**Background**

Inspection and survey crews film from the air for long periods and lose time to battery changes. They need a long-endurance camera quadcopter of the 750 mm class. They fly it by video and fit their own camera and video link. Yearly volume is 500.

**Goals**

- Hover for 0.7 h on one charge with a 200 g payload, drawing 240 W from a 21.6 V supply.
- Reach 22 N of full thrust at each rotor, for wind and quick climbs.
- Weigh 2,300 g with the battery.
- Carry the crews' camera mount under the nose. It has four M3 screws on a 60 x 20 mm pattern and hangs up to 100 mm down.
- Give accessories 5 A at battery voltage through a fused XT60 outlet.
- Offer a seat for the crew's own satellite receiver, with a base 20 mm across, at least 40 mm above everything else on the craft.
- Let the crew change the battery by hand, and exchange a damaged arm with its motor without soldering.
- Keep the motors dead until someone at the craft has armed it.

**Constraints**

- Rotor axes lie 750 mm apart on the diagonal. With the rotors turning, the craft stays within a 1.1 m square landing board. Height is 300 mm at most.
- It lands on uneven grass. Apart from landing gear and payload, nothing may hang lower than 75 mm above the ground.
- Landing at 0.5 m/s puts 120 N on the landing gear in all.
- For transport, the space under the nose must be cleared with simple hand tools.
- It works outdoors in dry weather and strong sun.
- The complete craft, battery included, should cost no more than 900 US dollars to make.

---

**What the brief asks of the craft**

1. *Loads.* I size for 2.78 kg at take-off, payload included. Each rotor then hovers at 2.78 × 9.81 / 4 = 6.8 N and must reach 22 N. The 120 N landing load is shared by the feet according to the centre of mass.

2. *Energy.* 0.7 h at 240 W is 168 Wh. With a fifth held in reserve, the pack needs 210 Wh.

**Rotors: between endurance and the legs**

3. *Propeller.* Axes 750 mm apart on the diagonal stand on a 530 mm square. Seventeen-inch propellers (432 mm) leave 98 mm between discs and sweep 962 mm.
   - Thirteen-inch ones need 17/13 = 1.31 times the ideal lifting power, which the endurance can't spare.
   - Twenty-inch ones sweep a radius of 254 mm and would strike the front legs, whose axes pass 247 mm from the rotor axes at blade height.

4. *Motors hang under the arms.* With the propeller above, its wash would strike the arm. A 12 mm wide arm covers about 191 × 12 mm of a 0.147 m² disc, or 1.6%, and would cost about that share of thrust. Laid flat, at 30 mm wide, it would cost 4%. So the arms stand on edge and the propellers push from below. The blade tips have 20 mm under the arm; I estimate that full thrust lifts them 4 mm.

5. *Motor.* A 36 x 8 mm stator at 330 rpm/V gives 0.029 N m/A.

| | Needed | Given |
|---|---|---|
| Hover, about 2,900 rpm | 0.15 N m | 0.26 N m continuous at 9 A |
| Full thrust, 5,200 rpm | 0.47 N m | 0.49 N m briefly at 17 A |

   The propeller screws straight to the bell, so there is no reducer. Two 684 bearings carry the shaft. Thrust enters the lower one through a collar, and a wave washer preloads the pair with 3.6 N.

**A pack that runs through the frame**

6. *Cells.* Twelve 21700 cells, six in series and two in parallel, hold 21.6 × 10 = 216 Wh in 950 g. A single string holds 108 Wh. Even on a craft 475 g lighter it would hover for only about half an hour.

7. *Place.* The pack is 44 mm high and the plates stand 30 mm apart.
   - On top, it would sit 52 mm higher and raise the centre of mass by 18 mm.
   - Wholly below, it would push the radio aerials down to about 60 mm above the ground, under the 75 mm limit.
   - So it passes through a slot in the lower plate onto a tray 22 mm below.

   The front arms are swept 38° from the cross axis and the rear ones 48°. This moves the arm roots forward and leaves room for the pack behind.

8. *Cradle.* A moulded ASA cradle keeps metal edges off the pack. The pack slides in from behind against a foam bumper, and one strap holds it.

**Arms and plates**

9. *Arm tube.* It is a 30 x 12 mm oval with a 1 mm wall in 6063-T6. At full thrust the rear arm's root sees 22 × 306 = 6.7 N m. Over a section modulus of 432 mm³ that is 16 MPa, with 0.5 mm of bend. The four tubes weigh 187 g. Carbon would save about 76 g, but the cost aim decides for aluminium, sawn and cross-drilled.

10. *Ends.* Milled 6061 tongues enter the tube. The root tongue fills its depth and is bonded and screwed. The motor bracket's tongue is only 10 mm high, so the leads pass beneath it.

11. *Lower plate: 7075-T6, 1.5 mm.* The tail leg pushes 55 N up at each rear tray post, 14 mm behind a plate spacer. 55 × 14 N mm on 9.3 mm of remaining width gives 220 MPa. 6061, which yields near 275 MPa, leaves too little. The tray is 2 mm of the same alloy.

12. *Upper plate and deck: phenolic laminate, 2 mm.* At full thrust an arm pushes along the upper plate with about 22 × 325 / 30 = 240 N, or 20 MPa at its two screw holes. The deck carries only light loads. The laminate is half as dense as aluminium and insulates the boards and leads that lie on it.

**Three feet on rough grass**

13. *Three legs.* Four would rock on uneven ground. The front feet stand 272 mm apart and the tail foot 427 mm behind them. A front foot takes up to 45 N and the tail foot 33 N.

14. *Rods.* These are 4 mm hard-drawn spring steel. The front rod bends with 45 × 81 × sin 32° = 1.9 N m, or 310 MPa. The tail rod bends with 33 × 113 = 3.7 N m, or 590 MPa. As a tail rod of this diameter, even 7075 aluminium would stay bent.

15. *Folding.* The front legs hinge forward. Each stands behind its bolt, so the craft's weight presses it against the lower plate, and an M3 screw 8 mm behind the bolt locks it. A 4 N m skid puts 500 N on that screw, or 50 MPa over its two shear planes.

**Power, signals and the top side**

16. *Supply.* I expect 11 A in hover and 71 A at the peak. The pack feeds a power board with an 80 A fuse through XT90 plugs and 12 AWG leads. Four 40 A controllers each take a 16 AWG pair and send three 18 AWG phases through the arm. Every controller and motor has a plug.

17. *Panel.* The XT60 outlet, behind a 5 A fuse, and the arming button share a small board on the deck. The mast behind them lifts a 26 mm disc to 259.5 mm.

18. *Sensors.* The autopilot sits on foam under the canopy. The compass lies in the tip of the nose, as far from the motor currents as the frame goes.

**How the pieces are made at 500 a year**

- Canopy, chin, case and cradle: injection-moulded ASA, which stands sunlight. Walls are drafted and the moulds need no slides, which keeps tooling cheap.
- Lower plate, tray and clamp plates: laser-cut and anodised. Outlines are flat, with no bends.
- Upper plate and deck: routed and drilled.
- Brackets, root blocks, forks and knuckles: milled. Inner corners in the outlines of brackets, blocks and forks are rounded for the cutter.
- Motor base, bell, ring and shaft: turned. The bell's shaft bore and spigot are cut in one chucking, so that they run true.
- Bought: stators, magnets, bearings, balanced carbon propellers, controllers, avionics, pack, plugs and screws.

**Assembly and service**

1. Build and balance each rotor, join it to its base, and fit washer, shim and clip.
2. Screw the motor to its bracket, draw the leads through the arm, and fit both arm ends.
3. Fit forks, power board, controllers and spacers to the lower plate, then the arms and the chin.
4. Hang the tray with tail leg, radio and cradle. Plug in the motors.
5. Close with the upper plate. Fit front legs, avionics, deck, mast and canopy.
6. Test the spin directions, then fit the propellers. Slide in the battery and strap it.

For service, the canopy comes off and the plugs are pulled from above. The upper plate then lifts off with all that it carries, and each arm unplugs.

**Verdict on each target**

The design's release waits for the changes, sums and tests named below, for a costing and for the buyer's answer on weight.

- *0.7 h at 240 W:* to be tested. 0.8 × 216 / 240 = 0.72 h, which is a thin margin.
- *22 N a rotor:* to be tested. The motor has 4% of torque in hand.
- *2,300 g:* missed. I estimate 2,580 g. Aluminium tubes and steel rods are part of the price of the cost aim. Carbon arm tubes would still leave 2,580 − 76 = 2,504 g, so I must ask the buyer: may the craft weigh 2,580 g, and somewhat more with the stiffer arms named below?
- *Camera mount:* met, with four holes on 60 x 20 mm and 128 mm between plate and ground for the 100 mm that it hangs down. Its screws need nuts inside the nose. With the canopy off they are reached through the upper plate's windows, the front pair at a slant.
- *Outlet:* not met yet. A steady 5 A leaves the line's 5 A fuse no margin. It must give way to a 7.5 A fuse, which 5 A loads to 5 / 7.5 = 67%; its 18 AWG pair carries 7.5 A easily.
- *Receiver seat:* met. The 26 mm disc takes the 20 mm base and stands 53 mm above the outlet, the highest point apart from the mast itself, where 40 mm is asked.
- *Battery by hand, arm without soldering:* met. A front arm's outer lower screw is reached only with the leg folded.
- *Arming at the craft:* to be tested. The button only signals the autopilot, which must hold the throttle signals back.
- *750 mm diagonal, 1.1 m board, 300 mm height:* met, at 749.5, 962 and 259.5 mm.
- *75 mm above ground:* met. The aerial tips are lowest, at 84.5 mm.
- *120 N landing:* to be tested. The rods hold, at up to 590 MPa where such steel yields above 900, and so does the tail end of the lower plate, at 220 of about 500 MPa. But each front foot also twists its fork and the thin plate with 45 × 67.5 = 3 N m, and more if it touches first on uneven grass. The plate's stress beside the fork must be worked out before the drop test.
- *Space under the nose:* met with the camera mount and both front legs taken off. The mount's four screws come out once the canopy is off and their nuts can be held. A hex key takes out the lock screws, and folding the legs forward clears the space up to about 88 mm above the ground line. Higher up, the folded legs still lie at its sides. The tail leg stays fixed. For transport the hinge bolts come out too, with the hex key and a 5.5 mm spanner, so that both front legs come off and only their forks remain, 128 mm apart and 15.5 mm deep. Each removal wears the lock nuts, and one that fingers can turn all the way on must be replaced.
- *Dry weather and sun:* suited by ASA, anodising and paint; exposure is to be tested. The motors are open and unsealed.
- *900 dollars:* not costed. Aluminium tube, flat plates and simple moulds serve it.

Weak spots:

- The arms are four times less stiff sideways than upright. I estimate that they ring at 43 to 66 Hz, and the rotors hover at 48 Hz. This stays open: the tubes need a wider section, at some cost in weight, to ring clear of the hover speed. Rotors and propellers must also be balanced, and vibration measured.
- Supply currents may turn the compass by about 18° at full power before the autopilot corrects it. The error left after correction has yet to be determined; if it is too large, the supply leads, which now lie side by side, must be twisted in pairs.
- The cradle takes packs only up to 66.5 x 46 mm.

design.py (build123d, millimetres) builds the pieces and their assembly, and ends with product, the parts list, where each made piece names the folder of its shop programs. Its other words: bodies: what moves as one, the first standing still; joins: how the copies of a body hold; joints: a tree, each at 0 in the pose drawn; after: joints that move first; holds_by: the pair that keeps a setting, or hand, or load; lifted: off the floor for this move; stops: copies that meet at the end of a range; cables: drawn only; order: each copy with the way it comes from, and how far; show: about six seconds of the product at work; comes_out: pulls right out; carries: the load of its use; yearly: how many are made in a year; spec: the ratings, loads, sizes and flows of such a product; drives: what moves each axis; tools: tool points with their payload; balances: it walks, flies, swims or balances. Part 1 of 3:

FILE: design.py
"""Long-endurance camera quadcopter, 750 mm, with inverted motors and three legs.

The nose points to -y, so the craft's own right side is -x.
"""
import functools
import math

from build123d import *


# ---------------------------------------------------------------- layout
MOTOR_XY = 265                      # the four rotor axes stand on a square
ARM_Z = 145                         # arm centres above the floor
FRONT_SWEEP, REAR_SWEEP = 38, 48    # arms against the x axis
PLATE_T, LOWER_T = 2, 1.5
M3_CLEAR, M25_CLEAR, M2_CLEAR = 3.2, 2.7, 2.4
M3_TAP, M25_TAP = 2.5, 2.05
DRILL_POINT = 118
DRAFT = 1.5

# ---------------------------------------------------------------- arms
ARM_H, ARM_W = 30, 12
ARM_WALL = 1
FRONT_ARM_L, REAR_ARM_L = 211, 281
ARM_TIP = 25                        # rotor axis to the tube's end
ARM_SCREWS = (8, 33)                # from each end of the tube
TONGUE_W, TONGUE_L = 9.8, 39        # 0.2 of play in the tube's raw bore
TONGUE_LEAD = 0.8
BRACKET_SLOT = (17, 6)              # lightens the tongue
CUP_D, CUP_H, CUP_FLOOR, CUP_BORE = 7, 3, 1, 4.6

BRACKET_D, BRACKET_T, BRACKET_H = 36, 4, 10
BRACKET_RAMP = 12                   # rotor axis to the foot of the ramp
BRACKET_BLEND, BRACKET_SHOULDER = 4, 2
BRACKET_RELIEF = 10                 # clears the shaft's clip
BRACKET_VENT_D, BRACKET_VENT_R = 8, 11.5
BRACKET_VENT_ANGLES = (-90, 0, 90)

ROOT_L, ROOT_WEB, ROOT_FLANGE = 30, 5, 5.5  # forked block between the plates
ROOT_SCREWS = (11, 27)              # behind the tube's end
ROOT_TONGUE_H = 27.8                # fills the tube's whole depth
ROOT_WINDOW = (17, 14, 3)           # length, height, corner
ROOT_FILLET = 2.2
ROOT_WIRE_D, ROOT_WIRE_Z = 6, -6    # a second bore above it lightens the tongue
BUSH_D, BUSH_BORE, BUSH_L, BUSH_OUT = 6.4, 5, 11, 2   # soft sleeve round the leads

LOWER_TOP = ARM_Z - ARM_H / 2
LOWER_Z = LOWER_TOP - LOWER_T
UPPER_Z = ARM_Z + ARM_H / 2
UPPER_TOP = UPPER_Z + PLATE_T

# ---------------------------------------------------------------- motor, z = 0 at its mounting face
MOTOR_DROP = BRACKET_H / 2
MOTOR_D = 42
MOTOR_PCD = 25                      # four M3, the standard face of 35 to 41 mm outrunners
BASE_FACE_D, BASE_CONE, BASE_H = 32, 4.5, 6
BASE_SLAB, BASE_HOLLOW_D = 4, 39.6
VENT_D, VENT_R, VENTS = 4.5, 17, 12
LEAD_WINDOW, LEAD_WINDOW_R = (8, 8.5, 2.2), 15             # the three leads rise here and cross the closed rim
BEARING_BORE, BEARING_D, BEARING_W, BEARING_RACE_D = 4, 9, 4, 5.6   # 684 ZZ
BEARING_SEAT_D = 8.99               # N7
TUBE_D, TUBE_SHOULDER_D, TUBE_END = 12, 14, 16.5           # bearing tube
TUBE_BORE, BEARING_SINK = 7.6, 0.8  # the shoulder between the bearings, and the upper one's depth under the mounting face
UPPER_SEAT, LOWER_SEAT = BEARING_SINK + BEARING_W, TUBE_END - BEARING_W
SHIM_T, SHIM_BORE = 1, 4.1
COLLAR_T = 1                        # on the shaft, between bell and lower bearing
WAVES, WAVE_D, WAVE_T, WAVE_H = 2, 5.6, 0.15, 0.3   # 0.5 high when free; takes up the stack's scatter of 0.15 each way
STATOR_D, STACK, STACK_TOP, STATOR_SLOTS = 36, 8, 6.6, 18
STATOR_BORE, STATOR_YOKE_D, TOOTH_W, COIL_HEAD = 12.04, 18, 1.8, 1.9
AIR_GAP, MAGNETS = 0.3, 24
RING_BORE, RING_TOP = 40, 6.4
BELL_SPIGOT_TOP, BELL_SEAT = 14.7, 16.5
BELL_PRESS = 0.05
BELL_HOLLOW_D = 37.4
BELL_FLOOR = TUBE_END + COLLAR_T
BELL_RIM, BELL_CONE, BELL_CONE_D = 18.2, 20.2, 28
BELL_BOSS_D, MOTOR_H = 20, 23
BELL_WINDOWS, BELL_WINDOW_R, BELL_SPOKE, BELL_WINDOW_CORNER = 6, (11, 17.5), 4, 2.2
SHAFT_TOP, SHAFT_END = 3, 29
JOURNAL_D = 3.99                    # the inner rings slide on it under the wave washer, and the rotor draws out once its clip is off
SHAFT_PRESS, SHAFT_PILOT_D = 0.03, 3.95
CLIP_GROOVE_D, CLIP_D, CLIP_T = 3.2, 7, 0.6                # DIN 6799
CLIP_Z = SHIM_T + WAVE_H - BEARING_SINK
EDGE = 0.3                          # lead-in and edge break of turned pieces

# ---------------------------------------------------------------- propeller, 17 inch, 8 inch pitch at three quarters of the radius
HUB_D, HUB_T = 22, 4.4
HUB_BORE, HUB_SCREW_PITCH, HUB_SCREW_HOLE = 4, 12, 3.1     # standard three-hole hub
BLADE_LAND = 0.4                    # edge thickness
BLADE_CREST = 0.7                   # thickest place, from the trailing edge
# radius, leading edge y, trailing edge y, underside z at the leading and trailing edge, thickness
BLADE_ROOT = [(6, 7.5, -7.5, -2, -2, 4), (16, 7.5, -7.5, -1.8, -2.1, 4), (26, 8, -9, -0.8, -3.2, 3.7),
              (36, 10, -17, 1.2, -6.4, 3.3), (46, 12, -25.5, 3, -9.6, 3), (56, 13, -28, 3.4, -11, 2.8)]
BLADE_SPAN = [BLADE_ROOT[-1], (106, 10.7, -21.5, 0, -9, 2.3), (156, 8.3, -14.7, -3.4, -8.3, 1.9), (206, 6, -7.5, -6.3, -8.3, 1.5)]
BLADE_TIP = [BLADE_SPAN[-1], (211, 5, -6.3, -6.7, -8.3, 1.4), (216, 2, -3, -7.3, -8, 1.1)]
CLAMP_D, CLAMP_T = 19, 2

# ---------------------------------------------------------------- canopy and chin
SHELL_WALL = 1.5
SHELL_INSET = 1.7                   # the wall measured level
BELT_Z, LEDGE_Z = ARM_Z + 8, ARM_Z + 23
CHIN_TOP = BELT_Z - 0.4             # seam under the canopy
# half outlines: nose corner, a point of the bow, shoulder, tail end
CHIN_PLAN = ((22, -177), (50, -161), (78, -138), (79, -70))
BELT_PLAN = ((24.5, -188.5), (55, -175), (86, -146), (88, -70))
LEDGE_PLAN = ((18.5, -178.5), (52, -162), (85.5, -135), (86.5, -70))
SHELL_END_Y = -136                  # the side walls stop ahead of the arms
CANOPY_REAR_Y, CANOPY_REAR_DRAFT = -75, 3
CANOPY_QUARTER = ((86, -100, LEDGE_Z), (73, -75, LEDGE_Z), (87, -100, BELT_Z))   # bevel of the rear corners
CANOPY_SKIRT_Z = UPPER_TOP + 0.5
CANOPY_NOTCH, CANOPY_NOTCH_X = (16, 10), 15                # lead to the case
SCALLOP_R, SCALLOP_DEPTH, SCALLOP_LEAN = 70, 7, 40         # hollow in the hump's rear edge, ahead of the deck
HUMP_NOSE, HUMP_CORNER, HUMP_HAUNCH = (14, -146, LEDGE_Z), (38.5, -116, LEDGE_Z), (60, -75, LEDGE_Z)
HUMP_BROW, HUMP_TEMPLE, HUMP_CROWN = (9, -133, ARM_Z + 36.5), (26, -113, ARM_Z + 38.4), (36, -75, ARM_Z + 42)
CANOPY_SCREWS = ((23, -156), (52, -134.5), (79, -107))
CANOPY_ROUND = 2
CANOPY_BOSS_D, CANOPY_HOLE, CANOPY_ROUND_INSIDE = 6.6, 3.4, 0.8
CHIN_SCREWS = ((-39, -157), (0, -168), (39, -157))
CHIN_BOSS_D, CHIN_BOSS_H, CHIN_PILOT, CHIN_LUG_W = 5.6, 8.5, 2.3, 9
CHIN_LEDGE_W, CHIN_LEDGE_T, CHIN_LEDGE_END = 10, 1.5, -139.5          # lies on the lower plate
CHIN_PEG, CHIN_PEG_D = (58, -145), 2.8                                # holds each wing against a knock
CHIN_GUSSETS = ((0, -170, 0), (40, -159, 25), (61, -142, 40))         # x, y of the toe, angle
GUSSET_T, GUSSET_L, GUSSET_H = (1.2, 0.8), (26, 12), 19               # at the foot and at the top

# ---------------------------------------------------------------- plates, half outlines from nose to tail
PLATE_CORNER = 3
UPPER_PLAN = ((24, -169), (55, -153), (80, -131), (85, -122), (85, -100), (66, -62), (59, -20), (59, 32), (38, 105))
UPPER_WINDOWS = ((17, -8, 18, 60), (19, 54, 20, 36), (30, -128, 22, 26))       # x, y, width, length
LOWER_NOSE = ((21, -174.5), (49, -158.7), (75, -137.5))    # inside the chin
LOWER_PLAN = ((75, -135), (87, -135), (87, 5), (68, 40), (47, 80), (47, 100))
TUNNEL_W, TUNNEL_CORNER = 71, 5     # the battery's cradle passes through the lower plate
LOWER_VENT = (34, 34)               # air for the power board
LOWER_WINDOWS = ((58, -78, 42, 24), (51, -35, 8, 38), (73, -35, 11, 38), (12, -156, 11, 12), (44, -122, 14, 14))
PAYLOAD_HOLES = ((30, -128), (30, -148))                   # camera mount
COLUMN = (40, 78)                   # rear spacers between the plates
PLUG_WINDOW = (0, -63, 56, 18)      # fingers reach the power board's plugs from above
SIDE_GROMMET, RADIO_GROMMET = (38, -90), (-61, 7)
GROMMET_D, GROMMET_WALL, GROMMET_LIP = 12, 2, 1.5

DECK_POST = 20
DECK_Z = UPPER_TOP + DECK_POST
DECK_TOP = DECK_Z + PLATE_T
DECK_PLAN = ((24, -46), (39, -39), (48, -25), (40, -14), (36, 15), (12, 23))
DECK_SCREWS = ((36, -32), (33.5, 3))
DECK_WING_HOLE = (42, -25)
DECK_WINDOW = (0, -30, 36, 20)      # leads to the panel board

# ---------------------------------------------------------------- battery and tray
TRAY_POST = 22
TRAY_TOP = LOWER_Z - TRAY_POST
TRAY_Z = TRAY_TOP - PLATE_T
TRAY_POSTS = ((40.5, -3), (40.5, 92))
TRAY_PLAN = ((30, -25), (46, -10), (46, 3), (39, 9), (39, 80), (46, 86), (46, 98), (10, 126))
TRAY_WINDOWS = ((16, 2, 20, 38), (16, 34, 20, 18))
BATTERY, BATTERY_EDGE, BATTERY_END_EDGE = (65, 155, 44), 10, 2     # twelve 21700 cells: three across, two high, two long
BATTERY_Y, BATTERY_LEAD_Z = 42, 26
BATTERY_NOSE, BATTERY_TAIL = BATTERY_Y - BATTERY[1] / 2, BATTERY_Y + BATTERY[1] / 2
PAD_T, PAD, ROOF_PAD, ROOF_PAD_Y = 6, (60, 26), (14, 90), 55
CRADLE_W, CRADLE_H, CRADLE_END = 70.6, 32, 102             # takes such packs up to 66.5 x 46
CRADLE_WALL, CRADLE_DRAFT, CRADLE_ROUND, CRADLE_LEAD = 1.6, 1, 4, (0.7, 3)
CRADLE_WINDOW = (36, -20, 8)        # width, front end and corner of the opening in its floor
SKID_X, SKID_W, SKID_H = 21, 1.6, 3   # the pack rides over the tail bracket's screws
LUG_D, LUG_BORE = 9.6, 6.3
LUG_TOP = TRAY_POST - 0.3           # the posts hold the tray; the cradle bears only the pack
BATTERY_Z = TRAY_TOP + SKID_H
CRADLE_NOSE = BATTERY_NOSE - PAD_T - CRADLE_WALL
TUNNEL_Y = CRADLE_NOSE - (TUNNEL_W - CRADLE_W) / 2
POST_D, STRAP_W, STRAP_T = 6, 14, 1
# Amass plugs: housing, the female's nose, pin pitch, pin diameter, pins
XT30_PITCH, XT60_PITCH, XT90_PITCH, MR30_PITCH = 5, 7.2, 10.9, 3.5
XT30_HOLE, XT60_HOLE, XT90_HOLE = 1.8, 4.5, 4.8
XT30 = ((10.2, 5.2), (8.8, 3.8, 6), XT30_PITCH, 2, 2)
XT60 = ((15.6, 8.2), (13.4, 6, 7.5), XT60_PITCH, 3.5, 2)
XT90 = ((21, 10.4), (18.6, 8, 9.5), XT90_PITCH, 4.5, 2)
MR30 = ((13.2, 5.4), (11.8, 4, 5), MR30_PITCH, 2, 3)
PLUG_L, MAIN_SOCKET_H, PANEL_SOCKET_H = 13.5, 14, 12.4
SUPPLY_SOCKET = (4, 14)             # XT30PW-F: from its solder pins to its back and to its mouth
SUPPLY_HOLE, FIXING_HOLE = 1.9, 1   # for its solder pins and its two fixing pins
FIXING_AHEAD, FIXING_PITCH, FIXING_EAR = 5, 11, 2
INLET_Y, INLET_L, INLET_EAR, INLET_EAR_T = 86, 21, 15, 4.5
INLET_W, INLET_H = XT90[0][0] + 1, XT90[0][1] + 1
TIE_Y, TIE_W, TIE_T, TIE_ROOM = 2, 2.5, 1, (16.2, 6.5)     # round the main leads and the upper plate's spine

# ---------------------------------------------------------------- case and mast
CASE, CASE_Y, CASE_CORNER, CASE_CROWN = (63, 44, 8.5), -21, 8, 4.5
CASE_POST, BOARD_T = 3, 1.6
PANEL_Z = DECK_TOP + CASE_POST
CASE_Z = PANEL_Z + BOARD_T
CASE_SCREWS = ((21.5, -14.5), (26, 14.5))
CASE_BOSS_D, CASE_BOSS_FOOT, CASE_PILOT = 4.4, 0.4, 1.75
SHROUD_AT, SHROUD_H, SHROUD_WALL, SHROUD_BORE = (-14.5, -2), 8, 1.2, (16.4, 9)
OUTLET_H, SHROUD_FOOT = 18, 1.2
BUTTON_AT, BUTTON_D, BUTTON_H = (13, -2), 7.5, 13
BEZEL_D, BEZEL_H = 11.5, 1.2
PANEL_PADS = {"plus": (-15, -14), "minus": (-10.5, -14), "safety": (10.5, -14), "ground": (13.5, -14)}

MAST_Y = 12
MAST_FLANGE_D, MAST_FLANGE_T, MAST_SCREW_X = 19, 4, 6.5
MAST_STEM_D, MAST_BASE_H = 8, 15.5
MAST_FOOT_D, MAST_FLARE = 10, (7, 10)   # the stem widens between these heights
MAST_SOCKET_D, MAST_PIN_D, MAST_PIN_DROP = 5, 2, 4   # the pin locks the mast against twisting
FERRULE_D, FERRULE_H, FERRULE_SPIGOT_D, FERRULE_SPIGOT_L = 7, 12, 4.96, 7.5
FERRULE_NOSE = (5.2, 4)
ROD_D, ROD_HOLE, MAST_ROD_GRIP = 4, 4.1, 8
MAST_ROD_L = 52
DISC_D, DISC_T, DISC_HUB_D, DISC_H, DISC_BLEND = 26, 1.5, 6, 12, 1

# ---------------------------------------------------------------- legs
HINGE_X, HINGE_Y, HINGE_DROP = 68.5, -129.5, 11
HINGE_Z = LOWER_Z - HINGE_DROP
FORK_W, FORK_L, FORK_SLOT, FORK_R = 9, 18, 4, 4.5
FORK_SCREW_PITCH = 11
FORK_FILLET = 2.2
EYE_W, EYE_R, EYE_HOLE = 3.95, 4, 3.1
EYE_TOE, EYE_HEEL = 5, 6            # this corner stops the folded leg under the propeller
LOCK_BACK, LOCK_WALL, LOCK_L = 8, 3.5, 10   # a screw behind the bolt locks the leg down
SPLAY = 32
LEG_IN, LEG_BACK = 4, 17.5          # the leg's axis from the hinge's centre
SOCKET_W, SOCKET_MOUTH, SOCKET_BORE = 11, 8.5, 8.1
SLEEVE_D, SLEEVE_L, SLEEVE_GRIP, SLEEVE_NOSE_D, SLEEVE_NOSE_L = 8, 60, 25, 5.5, 2.5
LEG_ROD_L, TAIL_ROD_L = 105, 155
FOOT_D, FOOT_L, FOOT_FLOOR = 6, 10, 1   # lengths from the centre of the round end
FOOT_BORE = 3.7                     # stretched over the rod
TAIL_FOOT_Y, TAIL_SLOPE = 315, 30
TAIL_W, TAIL_SPINE, TAIL_START, TAIL_GRIP, TAIL_BLEND = 12, 6, 72, 15, 12
TAIL_SCREWS = (78, 98, 118)
LEG_REACH = (HINGE_Z - FOOT_D / 2) / math.cos(math.radians(SPLAY))          # hinge level to the foot's centre
SLEEVE_TOP = FOOT_FLOOR - SLEEVE_GRIP + SLEEVE_L                            # from the foot's centre, without the rod
SOCKET_DEPTH = SOCKET_MOUTH + SLEEVE_TOP + LEG_ROD_L - LEG_REACH
FOLD = math.degrees(math.atan2(EYE_HEEL, EYE_TOE) + math.asin(FORK_R / math.hypot(EYE_HEEL, EYE_TOE)))

# ---------------------------------------------------------------- electronics
POWER_BOARD, POWER_Y, POWER_HOLES, POWER_POST = (56, 68), -91, 45, 6   # 45 mm square board mount
POWER_Z = LOWER_TOP + POWER_POST
BOARD_TOP = POWER_Z + BOARD_T
POWER_IN, POWER_OUTLET, POWER_LINK = (0, 27), (-19.5, 30), (0, -29.5)   # sockets for the pack, the panel and the autopilot, on the board
POWER_OUTS = ((20, -7.5), (20, 7.5))                       # sockets for the front and the rear controller
ESC, ESC_SOCKET_Z = (22, 44, 8), 5
ESC_REAR_X, ESC_FRONT_X, ESC_Y = 48, 73, -35
PILOT, PILOT_Y, PILOT_PAD_T = (44, 28, 13), -94, 3
PILOT_SOCKETS, PILOT_SOCKET_Z, PLUG_OUT = (-4, 2, 8), 4, 1.5
GNSS, GNSS_Y, GNSS_PATCH = (22, 18, 8.5), -124, (15, 15, 2)
COMPASS, COMPASS_Y = (12, 10, 3), -162                     # in the tip of the nose, as far from the motor currents as the frame goes
RADIO, RADIO_Y = (36, 22, 9), 58                           # under the tray
AERIAL_AT, AERIAL_FOOT = (22, 104), (10, 10, 6)
AERIAL_D, AERIAL_L, AERIAL_SPREAD, AERIAL_DIP = 3, 60, 45, 15   # square to each other, with the live 31 mm clear of all metal

MIN_Z = (Align.CENTER, Align.CENTER, Align.MIN)
MAX_Z = (Align.CENTER, Align.CENTER, Align.MAX)


# ================================================================ small helpers
def sin(angle):
    return math.sin(math.radians(angle))


def cos(angle):
    return math.cos(math.radians(angle))


def both(*points):
    """Each point and its mirror image across the centre line."""
    return [(side * p[0], *p[1:]) for p in points for side in (-1, 1)]


def whole(half):
    """The closed outline whose +x half is given."""
    return [*half, *((-x, y) for x, y in reversed(half))]


def point_length(d):
    return d / 2 / math.tan(math.radians(DRILL_POINT / 2))


def turned(profile):
    """A solid of revolution about z through (radius, z) corners."""
    with BuildPart() as part:
        with BuildSketch(Plane.XZ):
            Polygon(*profile, align=None)
        revolve(axis=Axis.Z)
    return part.part


def drilled(d, depth):
    """The room of a blind hole that goes down from z = 0."""
    return turned([(0, 0), (d / 2, 0), (d / 2, -depth), (0, -depth - point_length(d))])


def ring(outer, bore, length, edge=0.0):
    with BuildPart() as part:
        Cylinder(outer / 2, length, align=MIN_Z)
        if edge:
            chamfer(part.edges().filter_by(GeomType.CIRCLE), edge)
        Cylinder(bore / 2, length, align=MIN_Z, mode=Mode.SUBTRACT)
    return part.part


def rod(d, length):
    with BuildPart() as part:
        Cylinder(d / 2, length, align=MIN_Z)
    return part.part


# ================================================================ places
# name, side in x, side in y, sense of rotation from above, direction of the blades
ROTORS = (("front right", -1, -1, 1, -61), ("front left", 1, -1, -1, 60), ("rear left", 1, 1, 1, -61), ("rear right", -1, 1, -1, 59))
HEADINGS = [math.degrees(math.atan2(sy * sin(sweep), sx * cos(sweep))) for _, sx, sy, _, _ in ROTORS for sweep in [FRONT_SWEEP if sy < 0 else REAR_SWEEP]]
ARM_LENGTHS = [FRONT_ARM_L if sy < 0 else REAR_ARM_L for _, _, sy, _, _ in ROTORS]
TIPS = [Location((sx * MOTOR_XY, sy * MOTOR_XY, ARM_Z), (0, 0, heading)) for (_, sx, sy, _, _), heading in zip(ROTORS, HEADINGS)]
ROOTS = [tip * Pos(-ARM_TIP - length, 0, 0) for tip, length in zip(TIPS, ARM_LENGTHS)]
MOTORS = [tip * Pos(0, 0, -MOTOR_DROP) for tip in TIPS]
BELLS = [Location((sx * MOTOR_XY, sy * MOTOR_XY, ARM_Z - MOTOR_DROP), (0, 0, blades)) for _, sx, sy, _, blades in ROTORS]
ROOT_HOLES = [tuple((root * Pos(-back, 0, 0)).position)[:2] for root in ROOTS for back in ROOT_SCREWS]
SPACER_HOLES = both(*CANOPY_SCREWS, COLUMN)
FORK_HOLES = both(*((HINGE_X, HINGE_Y + way * FORK_SCREW_PITCH / 2) for way in (-1, 1)))
POWER_POSTS = both(*((POWER_HOLES / 2, POWER_Y + way * POWER_HOLES / 2) for way in (-1, 1)))
CASE_POSTS = both(*CASE_SCREWS)
MOTOR_HOLES = [(MOTOR_PCD / 2 * cos(a), MOTOR_PCD / 2 * sin(a)) for a in (45, 135, 225, 315)]
HUB_HOLES = both((HUB_SCREW_PITCH / 2, 0))
VENT_HOLES = [(VENT_R * cos(a), VENT_R * sin(a)) for a in range(0, 360, 360 // VENTS) if a != 180]


# ================================================================ arms
def arm_stations(length):
    return [*ARM_SCREWS, *(length - s for s in reversed(ARM_SCREWS))]


def arm(length):
    """Flat oval tube along x."""
    with BuildPart() as part:
        with BuildSketch(Plane.YZ):
            SlotOverall(ARM_H, ARM_W, rotation=90)
            SlotOverall(ARM_H - 2 * ARM_WALL, ARM_W - 2 * ARM_WALL, rotation=90, mode=Mode.SUBTRACT)
        extrude(amount=length)
        with BuildSketch(Plane.XZ):
            with Locations(*[(s, 0) for s in arm_stations(length)]):
                Circle(M25_CLEAR / 2)
        extrude(amount=ARM_W, both=True, mode=Mode.SUBTRACT)
    return part.part


def make_front_arm():
    return arm(FRONT_ARM_L)


def make_rear_arm():
    return arm(REAR_ARM_L)


def bracket_outline():
    end, half = -ARM_TIP - TONGUE_L, TONGUE_W / 2
    with BuildSketch() as sketch:
        Circle(BRACKET_D / 2)
        Rectangle(ARM_TIP, ARM_W, align=(Align.MAX, Align.CENTER))
        fillet(sketch.vertices().filter_by_position(Axis.X, -BRACKET_D / 2, 0), BRACKET_BLEND)
        with Locations((-ARM_TIP, half + BRACKET_SHOULDER), (-ARM_TIP, -half - BRACKET_SHOULDER)):
            Circle(BRACKET_SHOULDER, mode=Mode.SUBTRACT)
        Polygon((-ARM_TIP, half), (end + TONGUE_LEAD, half), (end, half - TONGUE_LEAD), (end, TONGUE_LEAD - half),
                (end + TONGUE_LEAD, -half), (-ARM_TIP, -half), align=None)
    return sketch.sketch


def make_motor_bracket():
    """The motor hangs under the disc; the tongue enters the arm and leaves its lower third free for the leads."""
    with BuildPart() as part:
        extrude(bracket_outline(), amount=BRACKET_H)
        with BuildSketch(Plane.XZ):
            Polygon((-ARM_TIP, BRACKET_H), (-BRACKET_RAMP, BRACKET_T), (BRACKET_D, BRACKET_T), (BRACKET_D, BRACKET_H), align=None)
        extrude(amount=BRACKET_D, both=True, mode=Mode.SUBTRACT)
        with BuildSketch():
            Circle(BRACKET_RELIEF / 2)
            with Locations(*MOTOR_HOLES):
                Circle(M3_CLEAR / 2)
            with Locations(*[(BRACKET_VENT_R * cos(a), BRACKET_VENT_R * sin(a)) for a in BRACKET_VENT_ANGLES]):
                Circle(BRACKET_VENT_D / 2)
            with Locations((-ARM_TIP - sum(ARM_SCREWS) / 2, 0)):
                SlotOverall(*BRACKET_SLOT)
        extrude(amount=BRACKET_H, mode=Mode.SUBTRACT)
        with BuildSketch(Plane.XZ):
            with Locations(*[(-ARM_TIP - s, MOTOR_DROP) for s in ARM_SCREWS]):
                Circle(2.5 / 2)     # M2.5
        extrude(amount=ARM_W, both=True, mode=Mode.SUBTRACT)
    return part.part


def root_outline(reach=0):
    """Side view of the root block's fork, drawn on to reach: x along the arm, y up."""
    top, inner = ARM_H / 2, ARM_H / 2 - ROOT_FLANGE
    with BuildSketch() as sketch:
        Polygon((reach, -top), (reach, top), (-ROOT_L, top), (-ROOT_L, inner), (-ROOT_WEB, inner), (-ROOT_WEB, -inner),
                (-ROOT_L, -inner), (-ROOT_L, -top), align=None)
        fillet(sketch.vertices().group_by(Axis.X)[1], ROOT_FILLET)
    return sketch.sketch


def make_root_block():
    """The fork is screwed between the plates; the oval tongue is bonded and screwed into the arm, and the motor leads pass through it."""
    with BuildPart() as part:
        extrude(Plane.XZ * root_outline(), amount=ARM_W / 2, both=True)
        with BuildSketch(Plane.YZ):
            SlotOverall(ROOT_TONGUE_H, TONGUE_W, rotation=90)
        extrude(amount=TONGUE_L)
        chamfer(part.edges().group_by(Axis.X)[-1], TONGUE_LEAD)
        with BuildSketch(Plane.XZ):
            with Locations(*[(s, 0) for s in ARM_SCREWS]):
                Circle(2.5 / 2)     # M2.5
            with Locations((sum(ARM_SCREWS) / 2, 0)):
                RectangleRounded(*ROOT_WINDOW)
        extrude(amount=ARM_W, both=True, mode=Mode.SUBTRACT)
        with Locations(*[(-back, 0, 0) for back in ROOT_SCREWS]):
            Cylinder(3 / 2, ARM_H, mode=Mode.SUBTRACT)      # M3
        with Locations((0, 0, ROOT_WIRE_Z), (0, 0, -ROOT_WIRE_Z)):
            Cylinder(ROOT_WIRE_D / 2, 2 * TONGUE_L, rotation=(0, 90, 0), mode=Mode.SUBTRACT)
    return part.part


def make_cup_washer():
    return turned([(M25_CLEAR / 2, 0), (CUP_D / 2, 0), (CUP_D / 2, CUP_H / 2), (CUP_BORE / 2 + 0.6, CUP_H), (CUP_BORE / 2, CUP_H),
                   (CUP_BORE / 2, CUP_FLOOR), (M25_CLEAR / 2, CUP_FLOOR)])


# ================================================================ motor
def lead_window():
    with BuildSketch() as sketch:
        with Locations((-LEAD_WINDOW_R, 0)):
            RectangleRounded(*LEAD_WINDOW)
    return sketch.sketch


def make_motor_base():
    """Vented cone with the bearing tube; a bearing enters from each end, and the shoulder between them takes the thrust from below and the rotor's weight from above."""
    with BuildPart() as part:
        add(turned([(BEARING_SEAT_D / 2 + EDGE, 0), (BASE_FACE_D / 2, 0), (MOTOR_D / 2, -BASE_CONE), (MOTOR_D / 2, -BASE_H),
                    (BASE_HOLLOW_D / 2, -BASE_H), (BASE_HOLLOW_D / 2, -BASE_SLAB), (TUBE_SHOULDER_D / 2, -BASE_SLAB),
                    (TUBE_SHOULDER_D / 2, -STACK_TOP), (TUBE_D / 2, -STACK_TOP), (TUBE_D / 2, EDGE - TUBE_END),
                    (TUBE_D / 2 - EDGE, -TUBE_END), (BEARING_SEAT_D / 2 + EDGE, -TUBE_END), (BEARING_SEAT_D / 2, EDGE - TUBE_END),
                    (BEARING_SEAT_D / 2, -LOWER_SEAT), (TUBE_BORE / 2, -LOWER_SEAT), (TUBE_BORE / 2, -UPPER_SEAT),
                    (BEARING_SEAT_D / 2, -UPPER_SEAT), (BEARING_SEAT_D / 2, -EDGE)]))
        with BuildSketch():
            with Locations(*VENT_HOLES):
                Circle(VENT_D / 2)
            with Locations(*MOTOR_HOLES):
                Circle(3 / 2)       # M3
            add(lead_window())
        extrude(amount=-BASE_H, mode=Mode.SUBTRACT)
    return part.part


def bell_windows():
    with BuildSketch() as sketch:
        Circle(BELL_WINDOW_R[1])
        Circle(BELL_WINDOW_R[0], mode=Mode.SUBTRACT)
        with PolarLocations(MOTOR_D / 4, BELL_WINDOWS):
            Rectangle(MOTOR_D / 2, BELL_SPOKE, mode=Mode.SUBTRACT)
        fillet(sketch.vertices(), BELL_WINDOW_CORNER)
    return sketch.sketch


def make_motor_bell():
    """Spoked cap; the propeller seats on its boss."""
    spigot = (RING_BORE + BELL_PRESS) / 2
    with BuildPart() as part:
        add(turned([(BEARING_BORE / 2 + EDGE, -BELL_FLOOR), (BELL_HOLLOW_D / 2, -BELL_FLOOR), (BELL_HOLLOW_D / 2, -BELL_SPIGOT_TOP),
                    (spigot - EDGE, -BELL_SPIGOT_TOP), (spigot, -BELL_SPIGOT_TOP - EDGE), (spigot, -BELL_SEAT), (MOTOR_D / 2, -BELL_SEAT),
                    (MOTOR_D / 2, -BELL_RIM), (BELL_CONE_D / 2, -BELL_CONE), (BELL_BOSS_D / 2, -BELL_CONE),
                    (BELL_BOSS_D / 2, EDGE - MOTOR_H), (BELL_BOSS_D / 2 - EDGE, -MOTOR_H),
                    (BEARING_BORE / 2, -MOTOR_H), (BEARING_BORE / 2, -BELL_FLOOR - EDGE)]))
        extrude(bell_windows(), amount=MOTOR_H, dir=(0, 0, -1), mode=Mode.SUBTRACT)
        with Locations(*HUB_HOLES):
            Cylinder(3 / 2, MOTOR_H, align=MAX_Z, mode=Mode.SUBTRACT)   # M3
    return part.part


def make_rotor_ring():
    """Steel return path behind the magnets."""
    return turned([(RING_BORE / 2, -RING_TOP), (MOTOR_D / 2, -RING_TOP), (MOTOR_D / 2, -BELL_SEAT),
                   (RING_BORE / 2 + EDGE, -BELL_SEAT), (RING_BORE / 2, EDGE - BELL_SEAT)])


def make_motor_shaft():
    """Clip groove, bearing journal, the collar that stops it in the bell, press seat and pilot for the propeller."""
    r, seat, pilot, groove = JOURNAL_D / 2, (BEARING_BORE + SHAFT_PRESS) / 2, SHAFT_PILOT_D / 2, CLIP_Z + CLIP_T + 0.05
    return turned([(0, SHAFT_TOP), (r - EDGE, SHAFT_TOP), (r, SHAFT_TOP - EDGE), (r, groove), (CLIP_GROOVE_D / 2, groove),
                   (CLIP_GROOVE_D / 2, CLIP_Z), (r, CLIP_Z), (r, -TUBE_END), (BEARING_RACE_D / 2, -TUBE_END),
                   (BEARING_RACE_D / 2, -BELL_FLOOR), (seat, -BELL_FLOOR), (seat, -MOTOR_H),
                   (pilot, -MOTOR_H), (pilot, EDGE - SHAFT_END), (pilot - EDGE, -SHAFT_END), (0, -SHAFT_END)])


def make_shim():
    return ring(BEARING_RACE_D, SHIM_BORE, SHIM_T)


def make_wave_washer():
    """Between the upper inner ring and the shim; it presses the two inner rings toward each other, so the bearings run preloaded."""
    rise = (WAVE_H - WAVE_T) / 2
    rims = [Edge.make_spline([(d / 2 * cos(a), d / 2 * sin(a), rise * (1 + cos(WAVES * a))) for a in range(0, 360, 10)], periodic=True) for d in (SHIM_BORE, WAVE_D)]
    with BuildPart() as part:
        extrude(Face.make_surface_from_curves(*rims), amount=WAVE_T, dir=(0, 0, 1))
    return part.part


def make_bearing_inner():
    return ring(BEARING_RACE_D, BEARING_BORE, BEARING_W)


def make_bearing_outer():
    return ring(BEARING_D, BEARING_RACE_D + 0.4, BEARING_W, EDGE)


def make_clip():
    with BuildPart() as part:
        with BuildSketch():
            Circle(CLIP_D / 2)
            Circle(CLIP_GROOVE_D / 2, mode=Mode.SUBTRACT)
            Rectangle(CLIP_D, 0.85 * CLIP_GROOVE_D, align=(Align.MIN, Align.CENTER), mode=Mode.SUBTRACT)
        extrude(amount=CLIP_T)
    return part.part


@functools.cache
def make_stator_core():
    """Stack of 0.2 mm silicon steel."""
    with BuildPart() as part:
        with BuildSketch(Plane.XY.offset(-STACK_TOP)):
            Circle(STATOR_D / 2)
            Circle(STATOR_D / 2 - 1, mode=Mode.SUBTRACT)
            with PolarLocations(STATOR_D / 2, STATOR_SLOTS, 180 / STATOR_SLOTS):
                Rectangle(4, 1.6, mode=Mode.SUBTRACT)
            with PolarLocations(STATOR_D / 4, STATOR_SLOTS):
                Rectangle(STATOR_D / 2 - 1, TOOTH_W)
            Circle(STATOR_YOKE_D / 2)
            Circle(STATOR_BORE / 2, mode=Mode.SUBTRACT)
        extrude(amount=-STACK)
    return part.part


def make_stator_winding():
    """One coil on each tooth, joined by the crossover wires over the yoke."""
    inner, outer = STATOR_YOKE_D / 2 + 0.2, STATOR_D / 2 - 1.4
    with BuildPart() as part:
        with BuildSketch(Plane.XY.offset(COIL_HEAD - STACK_TOP)):
            with PolarLocations(0, STATOR_SLOTS):
                Polygon((inner, -1.35), (outer, -2.6), (outer, 2.6), (inner, 1.35), align=None)
        extrude(amount=-STACK - 2 * COIL_HEAD)
        with BuildSketch(Plane.XY.offset(-STACK_TOP)):
            with PolarLocations(STATOR_D / 4, STATOR_SLOTS):
                Rectangle(STATOR_D / 2, TOOTH_W)
        extrude(amount=-STACK, mode=Mode.SUBTRACT)
        with Locations((0, 0, 0.3 - STACK_TOP)):
            add(ring(2 * inner + 1.2, TUBE_SHOULDER_D + 2, COIL_HEAD - 0.6))
    return part.part


def make_magnet_ring():
    """Arc magnets, bonded edge to edge."""
    with BuildPart() as part:
        with BuildSketch(Plane.XY.offset(-STACK_TOP)):
            Circle(RING_BORE / 2 - 0.03)
            Circle(STATOR_D / 2 + AIR_GAP, mode=Mode.SUBTRACT)
            with PolarLocations(STATOR_D / 2 + AIR_GAP, MAGNETS):
                Rectangle(1.6, 0.6, mode=Mode.SUBTRACT)
        extrude(amount=-STACK)
    return part.part


# ================================================================ propellers
def blade_section(radius, lead, trail, lead_z, trail_z, thickness):
    """Flat-bottomed aerofoil across the blade."""
    def at(u, rise):
        return (radius, trail + u * (lead - trail), trail_z + u * (lead_z - trail_z) + rise)
    crest = thickness - BLADE_LAND
    with BuildLine() as line:
        Polyline(at(0, BLADE_LAND), at(0, 0), at(1, 0), at(1, BLADE_LAND))
        Bezier(at(1, BLADE_LAND), at(0.97, BLADE_LAND + 1.5 * crest), at(BLADE_CREST - 0.2, BLADE_LAND + 1.15 * crest), at(0, BLADE_LAND))
    return Face(Wire(line.edges()))


@functools.cache
def make_propeller_ccw():
    """Bought in carbon and epoxy, balanced. Full thrust lifts the tip 4 of the 20 mm that it has under the arm."""
    with BuildPart() as blade:
        for rows in (BLADE_ROOT, BLADE_SPAN, BLADE_TIP):
            loft([blade_section(*row) for row in rows])
    with BuildPart() as part:
        Cylinder(HUB_D / 2, HUB_T)
        with PolarLocations(0, 2):
            add(blade.part)
        Hole(HUB_BORE / 2)
        with Locations(*HUB_HOLES):
            Hole(HUB_SCREW_HOLE / 2)
    return part.part


def make_propeller_cw():
    with BuildPart() as part:
        add(make_propeller_ccw())
        mirror(about=Plane.XZ, mode=Mode.REPLACE)
    return part.part


def make_clamp_plate():
    with BuildPart() as part:
        with BuildSketch():
            Circle(CLAMP_D / 2)
            Circle(SHIM_BORE / 2, mode=Mode.SUBTRACT)
            with Locations(*HUB_HOLES):
                Circle(M3_CLEAR / 2, mode=Mode.SUBTRACT)
        extrude(amount=CLAMP_T)
    return part.part


# ================================================================ canopy and chin, in the craft's coordinates
def shell_plan(plan, z, inset=0.0):
    nose, bow, shoulder, tail = plan
    left = [(-x, y) for x, y in plan]
    with BuildSketch(Plane.XY.offset(z)) as sketch:
        with BuildLine():
            Line(left[0], nose)
            ThreePointArc(nose, bow, shoulder)
            Polyline(shoulder, tail, left[3], left[2])
            ThreePointArc(left[2], left[1], left[0])
        make_face()
        if inset:
            offset(amount=-inset, kind=Kind.INTERSECTION)
    return sketch.sketch.face()


def facet(a, b, c, wall):
    """The plane through three corners, facing up and out, moved in by the wall."""
    normal = (Vector(b) - Vector(a)).cross(Vector(c) - Vector(a)).normalized()
    return Plane(origin=a, z_dir=normal if normal.Z > 0 else -normal).offset(-wall)


def hump(side_corners, wall):
    """The raised middle of the canopy, cut from a block facet by facet."""
    across = both(HUMP_BROW)
    planes = [facet(HUMP_NOSE, *across, wall), facet(HUMP_CROWN, *across, wall)]
    for corners in ((HUMP_NOSE, HUMP_CORNER, HUMP_TEMPLE), side_corners):
        planes += [facet(*[(side * x, y, z) for x, y, z in corners], wall) for side in (-1, 1)]
    with BuildPart() as part:
        with Locations((0, BELT_PLAN[3][1], LEDGE_Z - SHELL_WALL - 1)):
            Box(160, 100, 30, align=(Align.CENTER, Align.MAX, Align.MIN))
        for plane in planes:
            split(bisect_by=plane, keep=Keep.BOTTOM)
    return part.part


@functools.cache
def canopy_body(wall=0.0):
    """The canopy's outer form, or with a wall the room inside it."""
    inset = SHELL_INSET if wall else 0
    rear = Plane(origin=(0, CANOPY_REAR_Y, HUMP_CROWN[2] - 1), z_dir=(0, cos(CANOPY_REAR_DRAFT), sin(CANOPY_REAR_DRAFT)))
    with BuildPart() as part:
        loft([shell_plan(BELT_PLAN, BELT_Z, inset), shell_plan(LEDGE_PLAN, LEDGE_Z, inset)], ruled=True)
        if wall:
            split(bisect_by=Plane.XY.offset(LEDGE_Z - wall), keep=Keep.BOTTOM)
        add(hump((HUMP_CORNER, HUMP_TEMPLE, HUMP_CROWN), wall))
        add(hump((HUMP_CORNER, HUMP_HAUNCH, HUMP_CROWN), wall))
        split(bisect_by=rear.offset(-wall), keep=Keep.BOTTOM)
        for side in (-1, 1):
            split(bisect_by=facet(*[(side * x, y, z) for x, y, z in CANOPY_QUARTER], wall), keep=Keep.BOTTOM)
        fillet(part.edges().filter_by_position(Axis.Z, BELT_Z + 0.1, math.inf), CANOPY_ROUND_INSIDE if wall else CANOPY_ROUND)
        with Locations(Location((0, CANOPY_REAR_Y - SCALLOP_DEPTH, HUMP_CROWN[2]), (SCALLOP_LEAN, 0, 0)) * Pos(0, SCALLOP_R, 0)):
            Cylinder(SCALLOP_R + wall, SCALLOP_R, mode=Mode.SUBTRACT)
    return part.part


def make_canopy():
    """Six bosses stand on the upper plate; behind the nose only a low skirt is left, which clears the arms."""
    with BuildPart() as part:
        add(canopy_body())
        add(canopy_body(SHELL_WALL), mode=Mode.SUBTRACT)
        with Locations((0, SHELL_END_Y, CANOPY_SKIRT_Z)):
            Box(200, 100, ARM_H, align=(Align.CENTER, Align.MIN, Align.MAX), mode=Mode.SUBTRACT)
        with BuildSketch(Plane.XZ.offset(-CANOPY_REAR_Y)):
            with Locations((CANOPY_NOTCH_X, UPPER_TOP)):
                Trapezoid(*CANOPY_NOTCH, 80, align=(Align.CENTER, Align.MIN))
        extrude(amount=4, both=True, mode=Mode.SUBTRACT)
        with Locations(*[(x, y, UPPER_TOP) for x, y in both(*CANOPY_SCREWS)]):
            height = LEDGE_Z - UPPER_TOP
            Cone(CANOPY_BOSS_D / 2, CANOPY_BOSS_D / 2 + 0.15, height - 0.5, align=MIN_Z)
            Cone(CANOPY_HOLE / 2 + 0.1, CANOPY_HOLE / 2, height, align=MIN_Z, mode=Mode.SUBTRACT)
    return part.part


@functools.cache
def chin_body(wall=0.0):
    """The chin's outer form, or with a wall the room above the lower plate."""
    inset = SHELL_INSET if wall else 0
    with BuildPart() as part:
        loft([shell_plan(CHIN_PLAN, LOWER_Z, inset), shell_plan(BELT_PLAN, CHIN_TOP, inset)], ruled=True)
        if wall:
            split(bisect_by=Plane.XY.offset(LOWER_TOP), keep=Keep.TOP)
    return part.part


def gusset():
    """A drafted rib that rises from its toe at the origin toward -y."""
    with BuildPart() as part:
        for z, thickness, length in zip((0, GUSSET_H), GUSSET_T, GUSSET_L):
            with BuildSketch(Plane.XY.offset(z)):
                with Locations((0, -GUSSET_L[0])):
                    Rectangle(thickness, length, align=(Align.CENTER, Align.MIN))
        loft(ruled=True)
    return part.part


def make_chin():
    """Its rim wraps the lower plate's edge; a gusseted ledge lies on the plate, with three screw bosses and two pegs."""
    room = chin_body(SHELL_WALL)
    with BuildPart() as lugs:
        with BuildSketch(Plane.XY.offset(LOWER_TOP)):
            with Locations((0, CHIN_LEDGE_END)):
                Rectangle(200, 60, align=(Align.CENTER, Align.MAX))
            add(shell_plan(CHIN_PLAN, 0, CHIN_LEDGE_W), mode=Mode.SUBTRACT)
            with Locations(*CHIN_SCREWS):
                Circle(CHIN_LUG_W / 2)
        extrude(amount=CHIN_LEDGE_T)
        for x, y, angle in [*CHIN_GUSSETS, *((-x, y, -angle) for x, y, angle in CHIN_GUSSETS if x)]:
            add(Location((x, y, LOWER_TOP), (0, 0, angle)) * gusset())
        with Locations(*[(x, y, LOWER_TOP) for x, y in CHIN_SCREWS]):
            Cone(CHIN_BOSS_D / 2 + 0.2, CHIN_BOSS_D / 2, CHIN_BOSS_H, align=MIN_Z)
    with BuildPart() as part:
        add(chin_body())
        add(room - lugs.part, mode=Mode.SUBTRACT)
        extrude(room.faces().sort_by(Axis.Z)[0], amount=LOWER_T, dir=(0, 0, -1), mode=Mode.SUBTRACT)
        with Locations(*both((*CHIN_PEG, LOWER_TOP))):
            Cone(CHIN_PEG_D / 2 - 0.1, CHIN_PEG_D / 2, LOWER_T - 0.1, align=MAX_Z)
        with Locations(*[(x, y, LOWER_TOP) for x, y in CHIN_SCREWS]):
            Cone(CHIN_PILOT / 2 - 0.08, CHIN_PILOT / 2 + 0.08, CHIN_BOSS_H, align=MIN_Z, mode=Mode.SUBTRACT)
        split(bisect_by=Plane(origin=(0, SHELL_END_Y, BELT_Z), z_dir=(0, cos(1), sin(1))), keep=Keep.BOTTOM)
    return part.part


# ================================================================ plates
def plate(half, windows, holes):
    """A flat piece from its half outline, rounded windows (x, y, width, length) and holes {diameter: places}."""
    with BuildSketch() as sketch:
        Polygon(*whole(half), align=None)
        fillet(sketch.vertices(), PLATE_CORNER)
    return pierced(sketch.sketch, windows, holes)


def pierced(outline, windows, holes, thickness=PLATE_T):
    with BuildPart() as part:
        with BuildSketch():
            add(outline)
            for x, y, width, length in windows:
                with Locations((x, y)):
                    RectangleRounded(width, length, min(PLATE_CORNER + 1, width / 2 - 0.2), mode=Mode.SUBTRACT)
            for d, places in holes.items():
                with Locations(*places):
                    Circle(d / 2, mode=Mode.SUBTRACT)
        extrude(amount=thickness)
    return part.part


def make_upper_plate():
    screws = [*ROOT_HOLES, *SPACER_HOLES, *both(*DECK_SCREWS, (INLET_EAR, INLET_Y))]
    return plate(UPPER_PLAN, [PLUG_WINDOW, *both(*UPPER_WINDOWS)], {M3_CLEAR: screws, GROMMET_D: both(SIDE_GROMMET)})


def make_lower_plate():
    nose, bow, shoulder = LOWER_NOSE
    with BuildSketch() as sketch:
        with BuildLine():
            Line((0, nose[1]), nose)
            ThreePointArc(nose, bow, shoulder)
            Polyline(shoulder, *LOWER_PLAN, (TUNNEL_W / 2, LOWER_PLAN[-1][1]), (TUNNEL_W / 2, TUNNEL_Y), (0, TUNNEL_Y))
            mirror(about=Plane.YZ)
        make_face()
        fillet([v for v in sketch.vertices() if v.Y > shoulder[1] + 1 and abs(v.Y - TUNNEL_Y) > 0.1 and abs(abs(v.X) - shoulder[0]) > 0.1], PLATE_CORNER)
        fillet([v for v in sketch.vertices() if abs(v.Y - TUNNEL_Y) < 0.1 and abs(v.X) > 1], TUNNEL_CORNER)
    screws = [*ROOT_HOLES, *SPACER_HOLES, *FORK_HOLES, *POWER_POSTS, *CHIN_SCREWS, *both(CHIN_PEG, *TRAY_POSTS, *PAYLOAD_HOLES)]
    return pierced(sketch.sketch, [(0, POWER_Y, *LOWER_VENT), *both(*LOWER_WINDOWS)], {M3_CLEAR: screws, GROMMET_D: both(RADIO_GROMMET)}, LOWER_T)


def make_deck():
    return plate(DECK_PLAN, [DECK_WINDOW], {M3_CLEAR: both(*DECK_SCREWS, DECK_WING_HOLE), M25_CLEAR: both((MAST_SCREW_X, MAST_Y)),
                                            M2_CLEAR: [(x, CASE_Y + y) for x, y in CASE_POSTS]})


def make_battery_tray():
    return plate(TRAY_PLAN, both(*TRAY_WINDOWS), {M3_CLEAR: [*both(*TRAY_POSTS), *((0, y) for y in TAIL_SCREWS)]})


@functools.cache
def cradle_body():
    """The cradle's outer form with its lugs: z = 0 on the tray, and widest at the lugs' top."""
    with BuildPart() as part:
        with BuildSketch(Plane.XY.offset(LUG_TOP)) as plan:
            with Locations((0, CRADLE_NOSE)):
                Rectangle(CRADLE_W, CRADLE_END - CRADLE_NOSE, align=(Align.CENTER, Align.MIN))
            fillet(plan.vertices().group_by(Axis.Y)[0], TUNNEL_CORNER)
        extrude(amount=CRADLE_H - LUG_TOP, taper=CRADLE_DRAFT)
        extrude(plan.sketch, amount=-LUG_TOP, taper=CRADLE_DRAFT)
        fillet(part.edges().group_by(Axis.Z)[0].sort_by(Axis.Y)[:-1], CRADLE_ROUND)
        with BuildSketch(Plane.XY.offset(LUG_TOP)):
            for x, y in TRAY_POSTS:
                with Locations((0, y)):
                    SlotCenterToCenter(2 * x, LUG_D)
        extrude(amount=-CRADLE_WALL)
    return part.part


def make_battery_cradle():
    """Keeps every metal edge off the pack. Its lugs lie round the tray's posts under the lower plate, and its nose backs onto the tunnel's end."""
    half, (flare, run) = CRADLE_W / 2 - CRADLE_WALL, CRADLE_LEAD
    with BuildPart() as room:
        with BuildSketch(Plane.XY.offset(LUG_TOP)) as plan:
            Polygon(*whole(((half, CRADLE_NOSE + CRADLE_WALL), (half, CRADLE_END - run), (half + 2 * flare, CRADLE_END + run))), align=None)
            fillet(plan.vertices().group_by(Axis.Y)[0], TUNNEL_CORNER - CRADLE_WALL)
        extrude(amount=CRADLE_H - LUG_TOP, taper=-CRADLE_DRAFT)
        extrude(plan.sketch, amount=CRADLE_WALL - LUG_TOP, taper=CRADLE_DRAFT)
        fillet(room.edges().group_by(Axis.Z)[0].sort_by(Axis.Y)[:-1], CRADLE_ROUND - CRADLE_WALL)
    width, front, corner = CRADLE_WINDOW
    with BuildPart() as part:
        add(cradle_body())
        add(room.part, mode=Mode.SUBTRACT)
        with BuildSketch(Plane.XY.offset(CRADLE_WALL)):
            with Locations(*both((SKID_X, (front + CRADLE_END - run) / 2))):
                SlotOverall(CRADLE_END - run - front, SKID_W, rotation=90)
        extrude(amount=SKID_H - CRADLE_WALL)
        with BuildSketch():
            with Locations((0, front)):
                RectangleRounded(width, BATTERY[1], corner, align=(Align.CENTER, Align.MIN))
            with Locations(*both(*TRAY_POSTS)):
                Circle(LUG_BORE / 2)
        extrude(amount=LUG_TOP, mode=Mode.SUBTRACT)
    return part.part


def foam_pad(size, thickness):
    with BuildPart() as part:
        with BuildSketch():
            RectangleRounded(*size, PLATE_CORNER)
        extrude(amount=thickness)
    return part.part


def make_battery_pad():
    """Bumper in the cradle's nose; the strap draws the pack against it."""
    return foam_pad(PAD, PAD_T)

def make_roof_pad():
    """Under the upper plate: it holds the pack down and off the screw heads."""
    return foam_pad(ROOF_PAD, PAD_T)


def make_autopilot_pad():
    return foam_pad((PILOT[0] - 2, PILOT[1] - 2), PILOT_PAD_T)


# ================================================================ case and mast
@functools.cache
def case_body(wall=0.0):
    """The case's outer form with the socket's shroud, or with a wall the room inside it."""
    with BuildPart() as part:
        with BuildSketch():
            RectangleRounded(CASE[0] - 2 * wall, CASE[1] - 2 * wall, CASE_CORNER - wall)
        extrude(amount=CASE[2] - wall, taper=DRAFT)
        fillet(part.edges().group_by(Axis.Z)[-1], CASE_CROWN - wall)
        grow = 0 if wall else SHROUD_WALL
        with BuildSketch(Plane.XY.offset(CASE[2] - SHELL_WALL)):
            with Locations(SHROUD_AT):
                RectangleRounded(SHROUD_BORE[0] + 2 * grow + 0.3, SHROUD_BORE[1] + 2 * grow + 0.3, 1.2 + grow)
        extrude(amount=SHROUD_H + SHELL_WALL, taper=1)
        if not wall:
            crown = part.faces().filter_by(Plane.XY).sort_by(Axis.Z)[1]
            fillet(crown.inner_wires()[0].edges(), SHROUD_FOOT)
            with Locations((*BUTTON_AT, CASE[2])):
                Cone(BEZEL_D / 2, (BEZEL_D - BEZEL_H) / 2, BEZEL_H, align=MIN_Z)
    return part.part


def make_case():
    """Cover of the panel board, with a shroud round the XT60 outlet and a bezel round the safety button."""
    inside = CASE[2] - SHELL_WALL
    with BuildPart() as part:
        add(case_body())
        add(case_body(SHELL_WALL), mode=Mode.SUBTRACT)
        with Locations(*CASE_POSTS):
            Cone(CASE_BOSS_D / 2, CASE_BOSS_D / 2 + 0.15, inside + 0.3, align=MIN_Z)
        roof = part.faces().filter_by(Plane.XY).filter_by_position(Axis.Z, inside - 0.1, inside + 0.1).sort_by(SortBy.AREA)[-1]
        fillet([wire.edge() for wire in roof.inner_wires() if len(wire.edges()) == 1], CASE_BOSS_FOOT)
        with Locations(*CASE_POSTS):
            Cone(CASE_PILOT / 2 + 0.07, CASE_PILOT / 2 - 0.07, inside, align=MIN_Z, mode=Mode.SUBTRACT)
        with Locations(BUTTON_AT):
            Hole(BUTTON_D / 2 + 0.25)
    return part.part


def make_panel_board():
    with BuildPart() as part:
        with BuildSketch():
            RectangleRounded(CASE[0], CASE[1], CASE_CORNER)
            with Locations(*CASE_POSTS):
                Circle(M2_CLEAR / 2, mode=Mode.SUBTRACT)
            with Locations(SHROUD_AT):
                with Locations(*both((XT60_PITCH / 2, 0))):
                    Circle(XT60_HOLE / 2, mode=Mode.SUBTRACT)
        extrude(amount=BOARD_T)
    return part.part


def make_power_board():
    with BuildPart() as part:
        with BuildSketch():
            RectangleRounded(*POWER_BOARD, PLATE_CORNER)
            with GridLocations(POWER_HOLES, POWER_HOLES, 2, 2):
                Circle(M3_CLEAR / 2, mode=Mode.SUBTRACT)
            with Locations(POWER_IN):
                with GridLocations(XT90_PITCH, 0, 2, 1):
                    Circle(XT90_HOLE / 2, mode=Mode.SUBTRACT)
            with Locations(POWER_OUTLET):
                with GridLocations(XT30_PITCH, 0, 2, 1):
                    Circle(XT30_HOLE / 2, mode=Mode.SUBTRACT)
            for ahead, pitch, hole in ((0, XT30_PITCH, SUPPLY_HOLE), (FIXING_AHEAD, FIXING_PITCH, FIXING_HOLE)):
                with Locations(*both(*((x + ahead, y) for x, y in POWER_OUTS))):
                    with GridLocations(0, pitch, 1, 2):
                        Circle(hole / 2, mode=Mode.SUBTRACT)
        extrude(amount=BOARD_T)
    return part.part


def make_mast_base():
    with BuildPart() as part:
        add(turned([(0, 0), (MAST_FLANGE_D / 2, 0), (MAST_FLANGE_D / 2, MAST_FLANGE_T - EDGE), (MAST_FLANGE_D / 2 - EDGE, MAST_FLANGE_T),
                    (MAST_FOOT_D / 2, MAST_FLANGE_T), (MAST_FOOT_D / 2, MAST_FLARE[0]), (MAST_STEM_D / 2, MAST_FLARE[1]),
                    (MAST_STEM_D / 2, MAST_BASE_H - EDGE), (MAST_STEM_D / 2 - EDGE, MAST_BASE_H), (0, MAST_BASE_H)]))
        Cylinder(MAST_SOCKET_D / 2, MAST_BASE_H, align=MIN_Z, mode=Mode.SUBTRACT)
        with Locations(*both((MAST_SCREW_X, 0))):
            Cylinder(2.5 / 2, MAST_FLANGE_T, align=MIN_Z, mode=Mode.SUBTRACT)   # M2.5
        with Locations((0, 0, MAST_BASE_H - MAST_PIN_DROP)):
            Cylinder(MAST_PIN_D / 2, MAST_FLANGE_D, rotation=(90, 0, 0), mode=Mode.SUBTRACT)
    return part.part


def make_mast_ferrule():
    spigot = FERRULE_SPIGOT_D / 2
    with BuildPart() as part:
        add(turned([(0, -FERRULE_SPIGOT_L), (spigot - EDGE, -FERRULE_SPIGOT_L), (spigot, EDGE - FERRULE_SPIGOT_L), (spigot, 0), (FERRULE_D / 2, 0),
                    (FERRULE_D / 2, FERRULE_H - FERRULE_NOSE[1]), (FERRULE_NOSE[0] / 2, FERRULE_H), (0, FERRULE_H)]))
        with Locations((0, 0, FERRULE_H)):
            add(drilled(ROD_HOLE, MAST_ROD_GRIP), mode=Mode.SUBTRACT)
        with Locations((0, 0, -MAST_PIN_DROP)):
            Cylinder(MAST_PIN_D / 2, FERRULE_D, rotation=(90, 0, 0), mode=Mode.SUBTRACT)
    return part.part


def make_mast_disc():
    """Sold bare: the seat for a buyer's own satellite receiver, for which the autopilot keeps a socket."""
    hub, under = DISC_HUB_D / 2, DISC_H - DISC_T
    with BuildPart() as part:
        add(turned([(0, 0), (hub - EDGE, 0), (hub, EDGE), (hub, under - DISC_BLEND), (hub + DISC_BLEND, under), (DISC_D / 2, under), (DISC_D / 2, DISC_H), (0, DISC_H)]))
        add(drilled(ROD_HOLE, MAST_ROD_GRIP), rotation=(180, 0, 0), mode=Mode.SUBTRACT)
    return part.part


def make_mast_rod():
    return rod(ROD_D, MAST_ROD_L)


def make_leg_rod():
    return rod(ROD_D, LEG_ROD_L)


def make_tail_rod():
    return rod(ROD_D, TAIL_ROD_L)


# ================================================================ legs
def fork_outline():
    """Side view of the leg fork about its bolt: x toward the tail, y up."""
    back = LOCK_BACK + LOCK_WALL
    with BuildSketch() as sketch:
        Polygon((back, -FORK_R), (back, HINGE_DROP), (-FORK_L / 2, HINGE_DROP), (-FORK_L / 2, FORK_R), (-FORK_R, FORK_R), (-FORK_R, -FORK_R), align=None)
        fillet(sketch.vertices().group_by(Axis.Y)[0], FORK_R)
        fillet(sketch.vertices().sort_by_distance((-FORK_R, FORK_R))[0], FORK_FILLET)
    return sketch.sketch
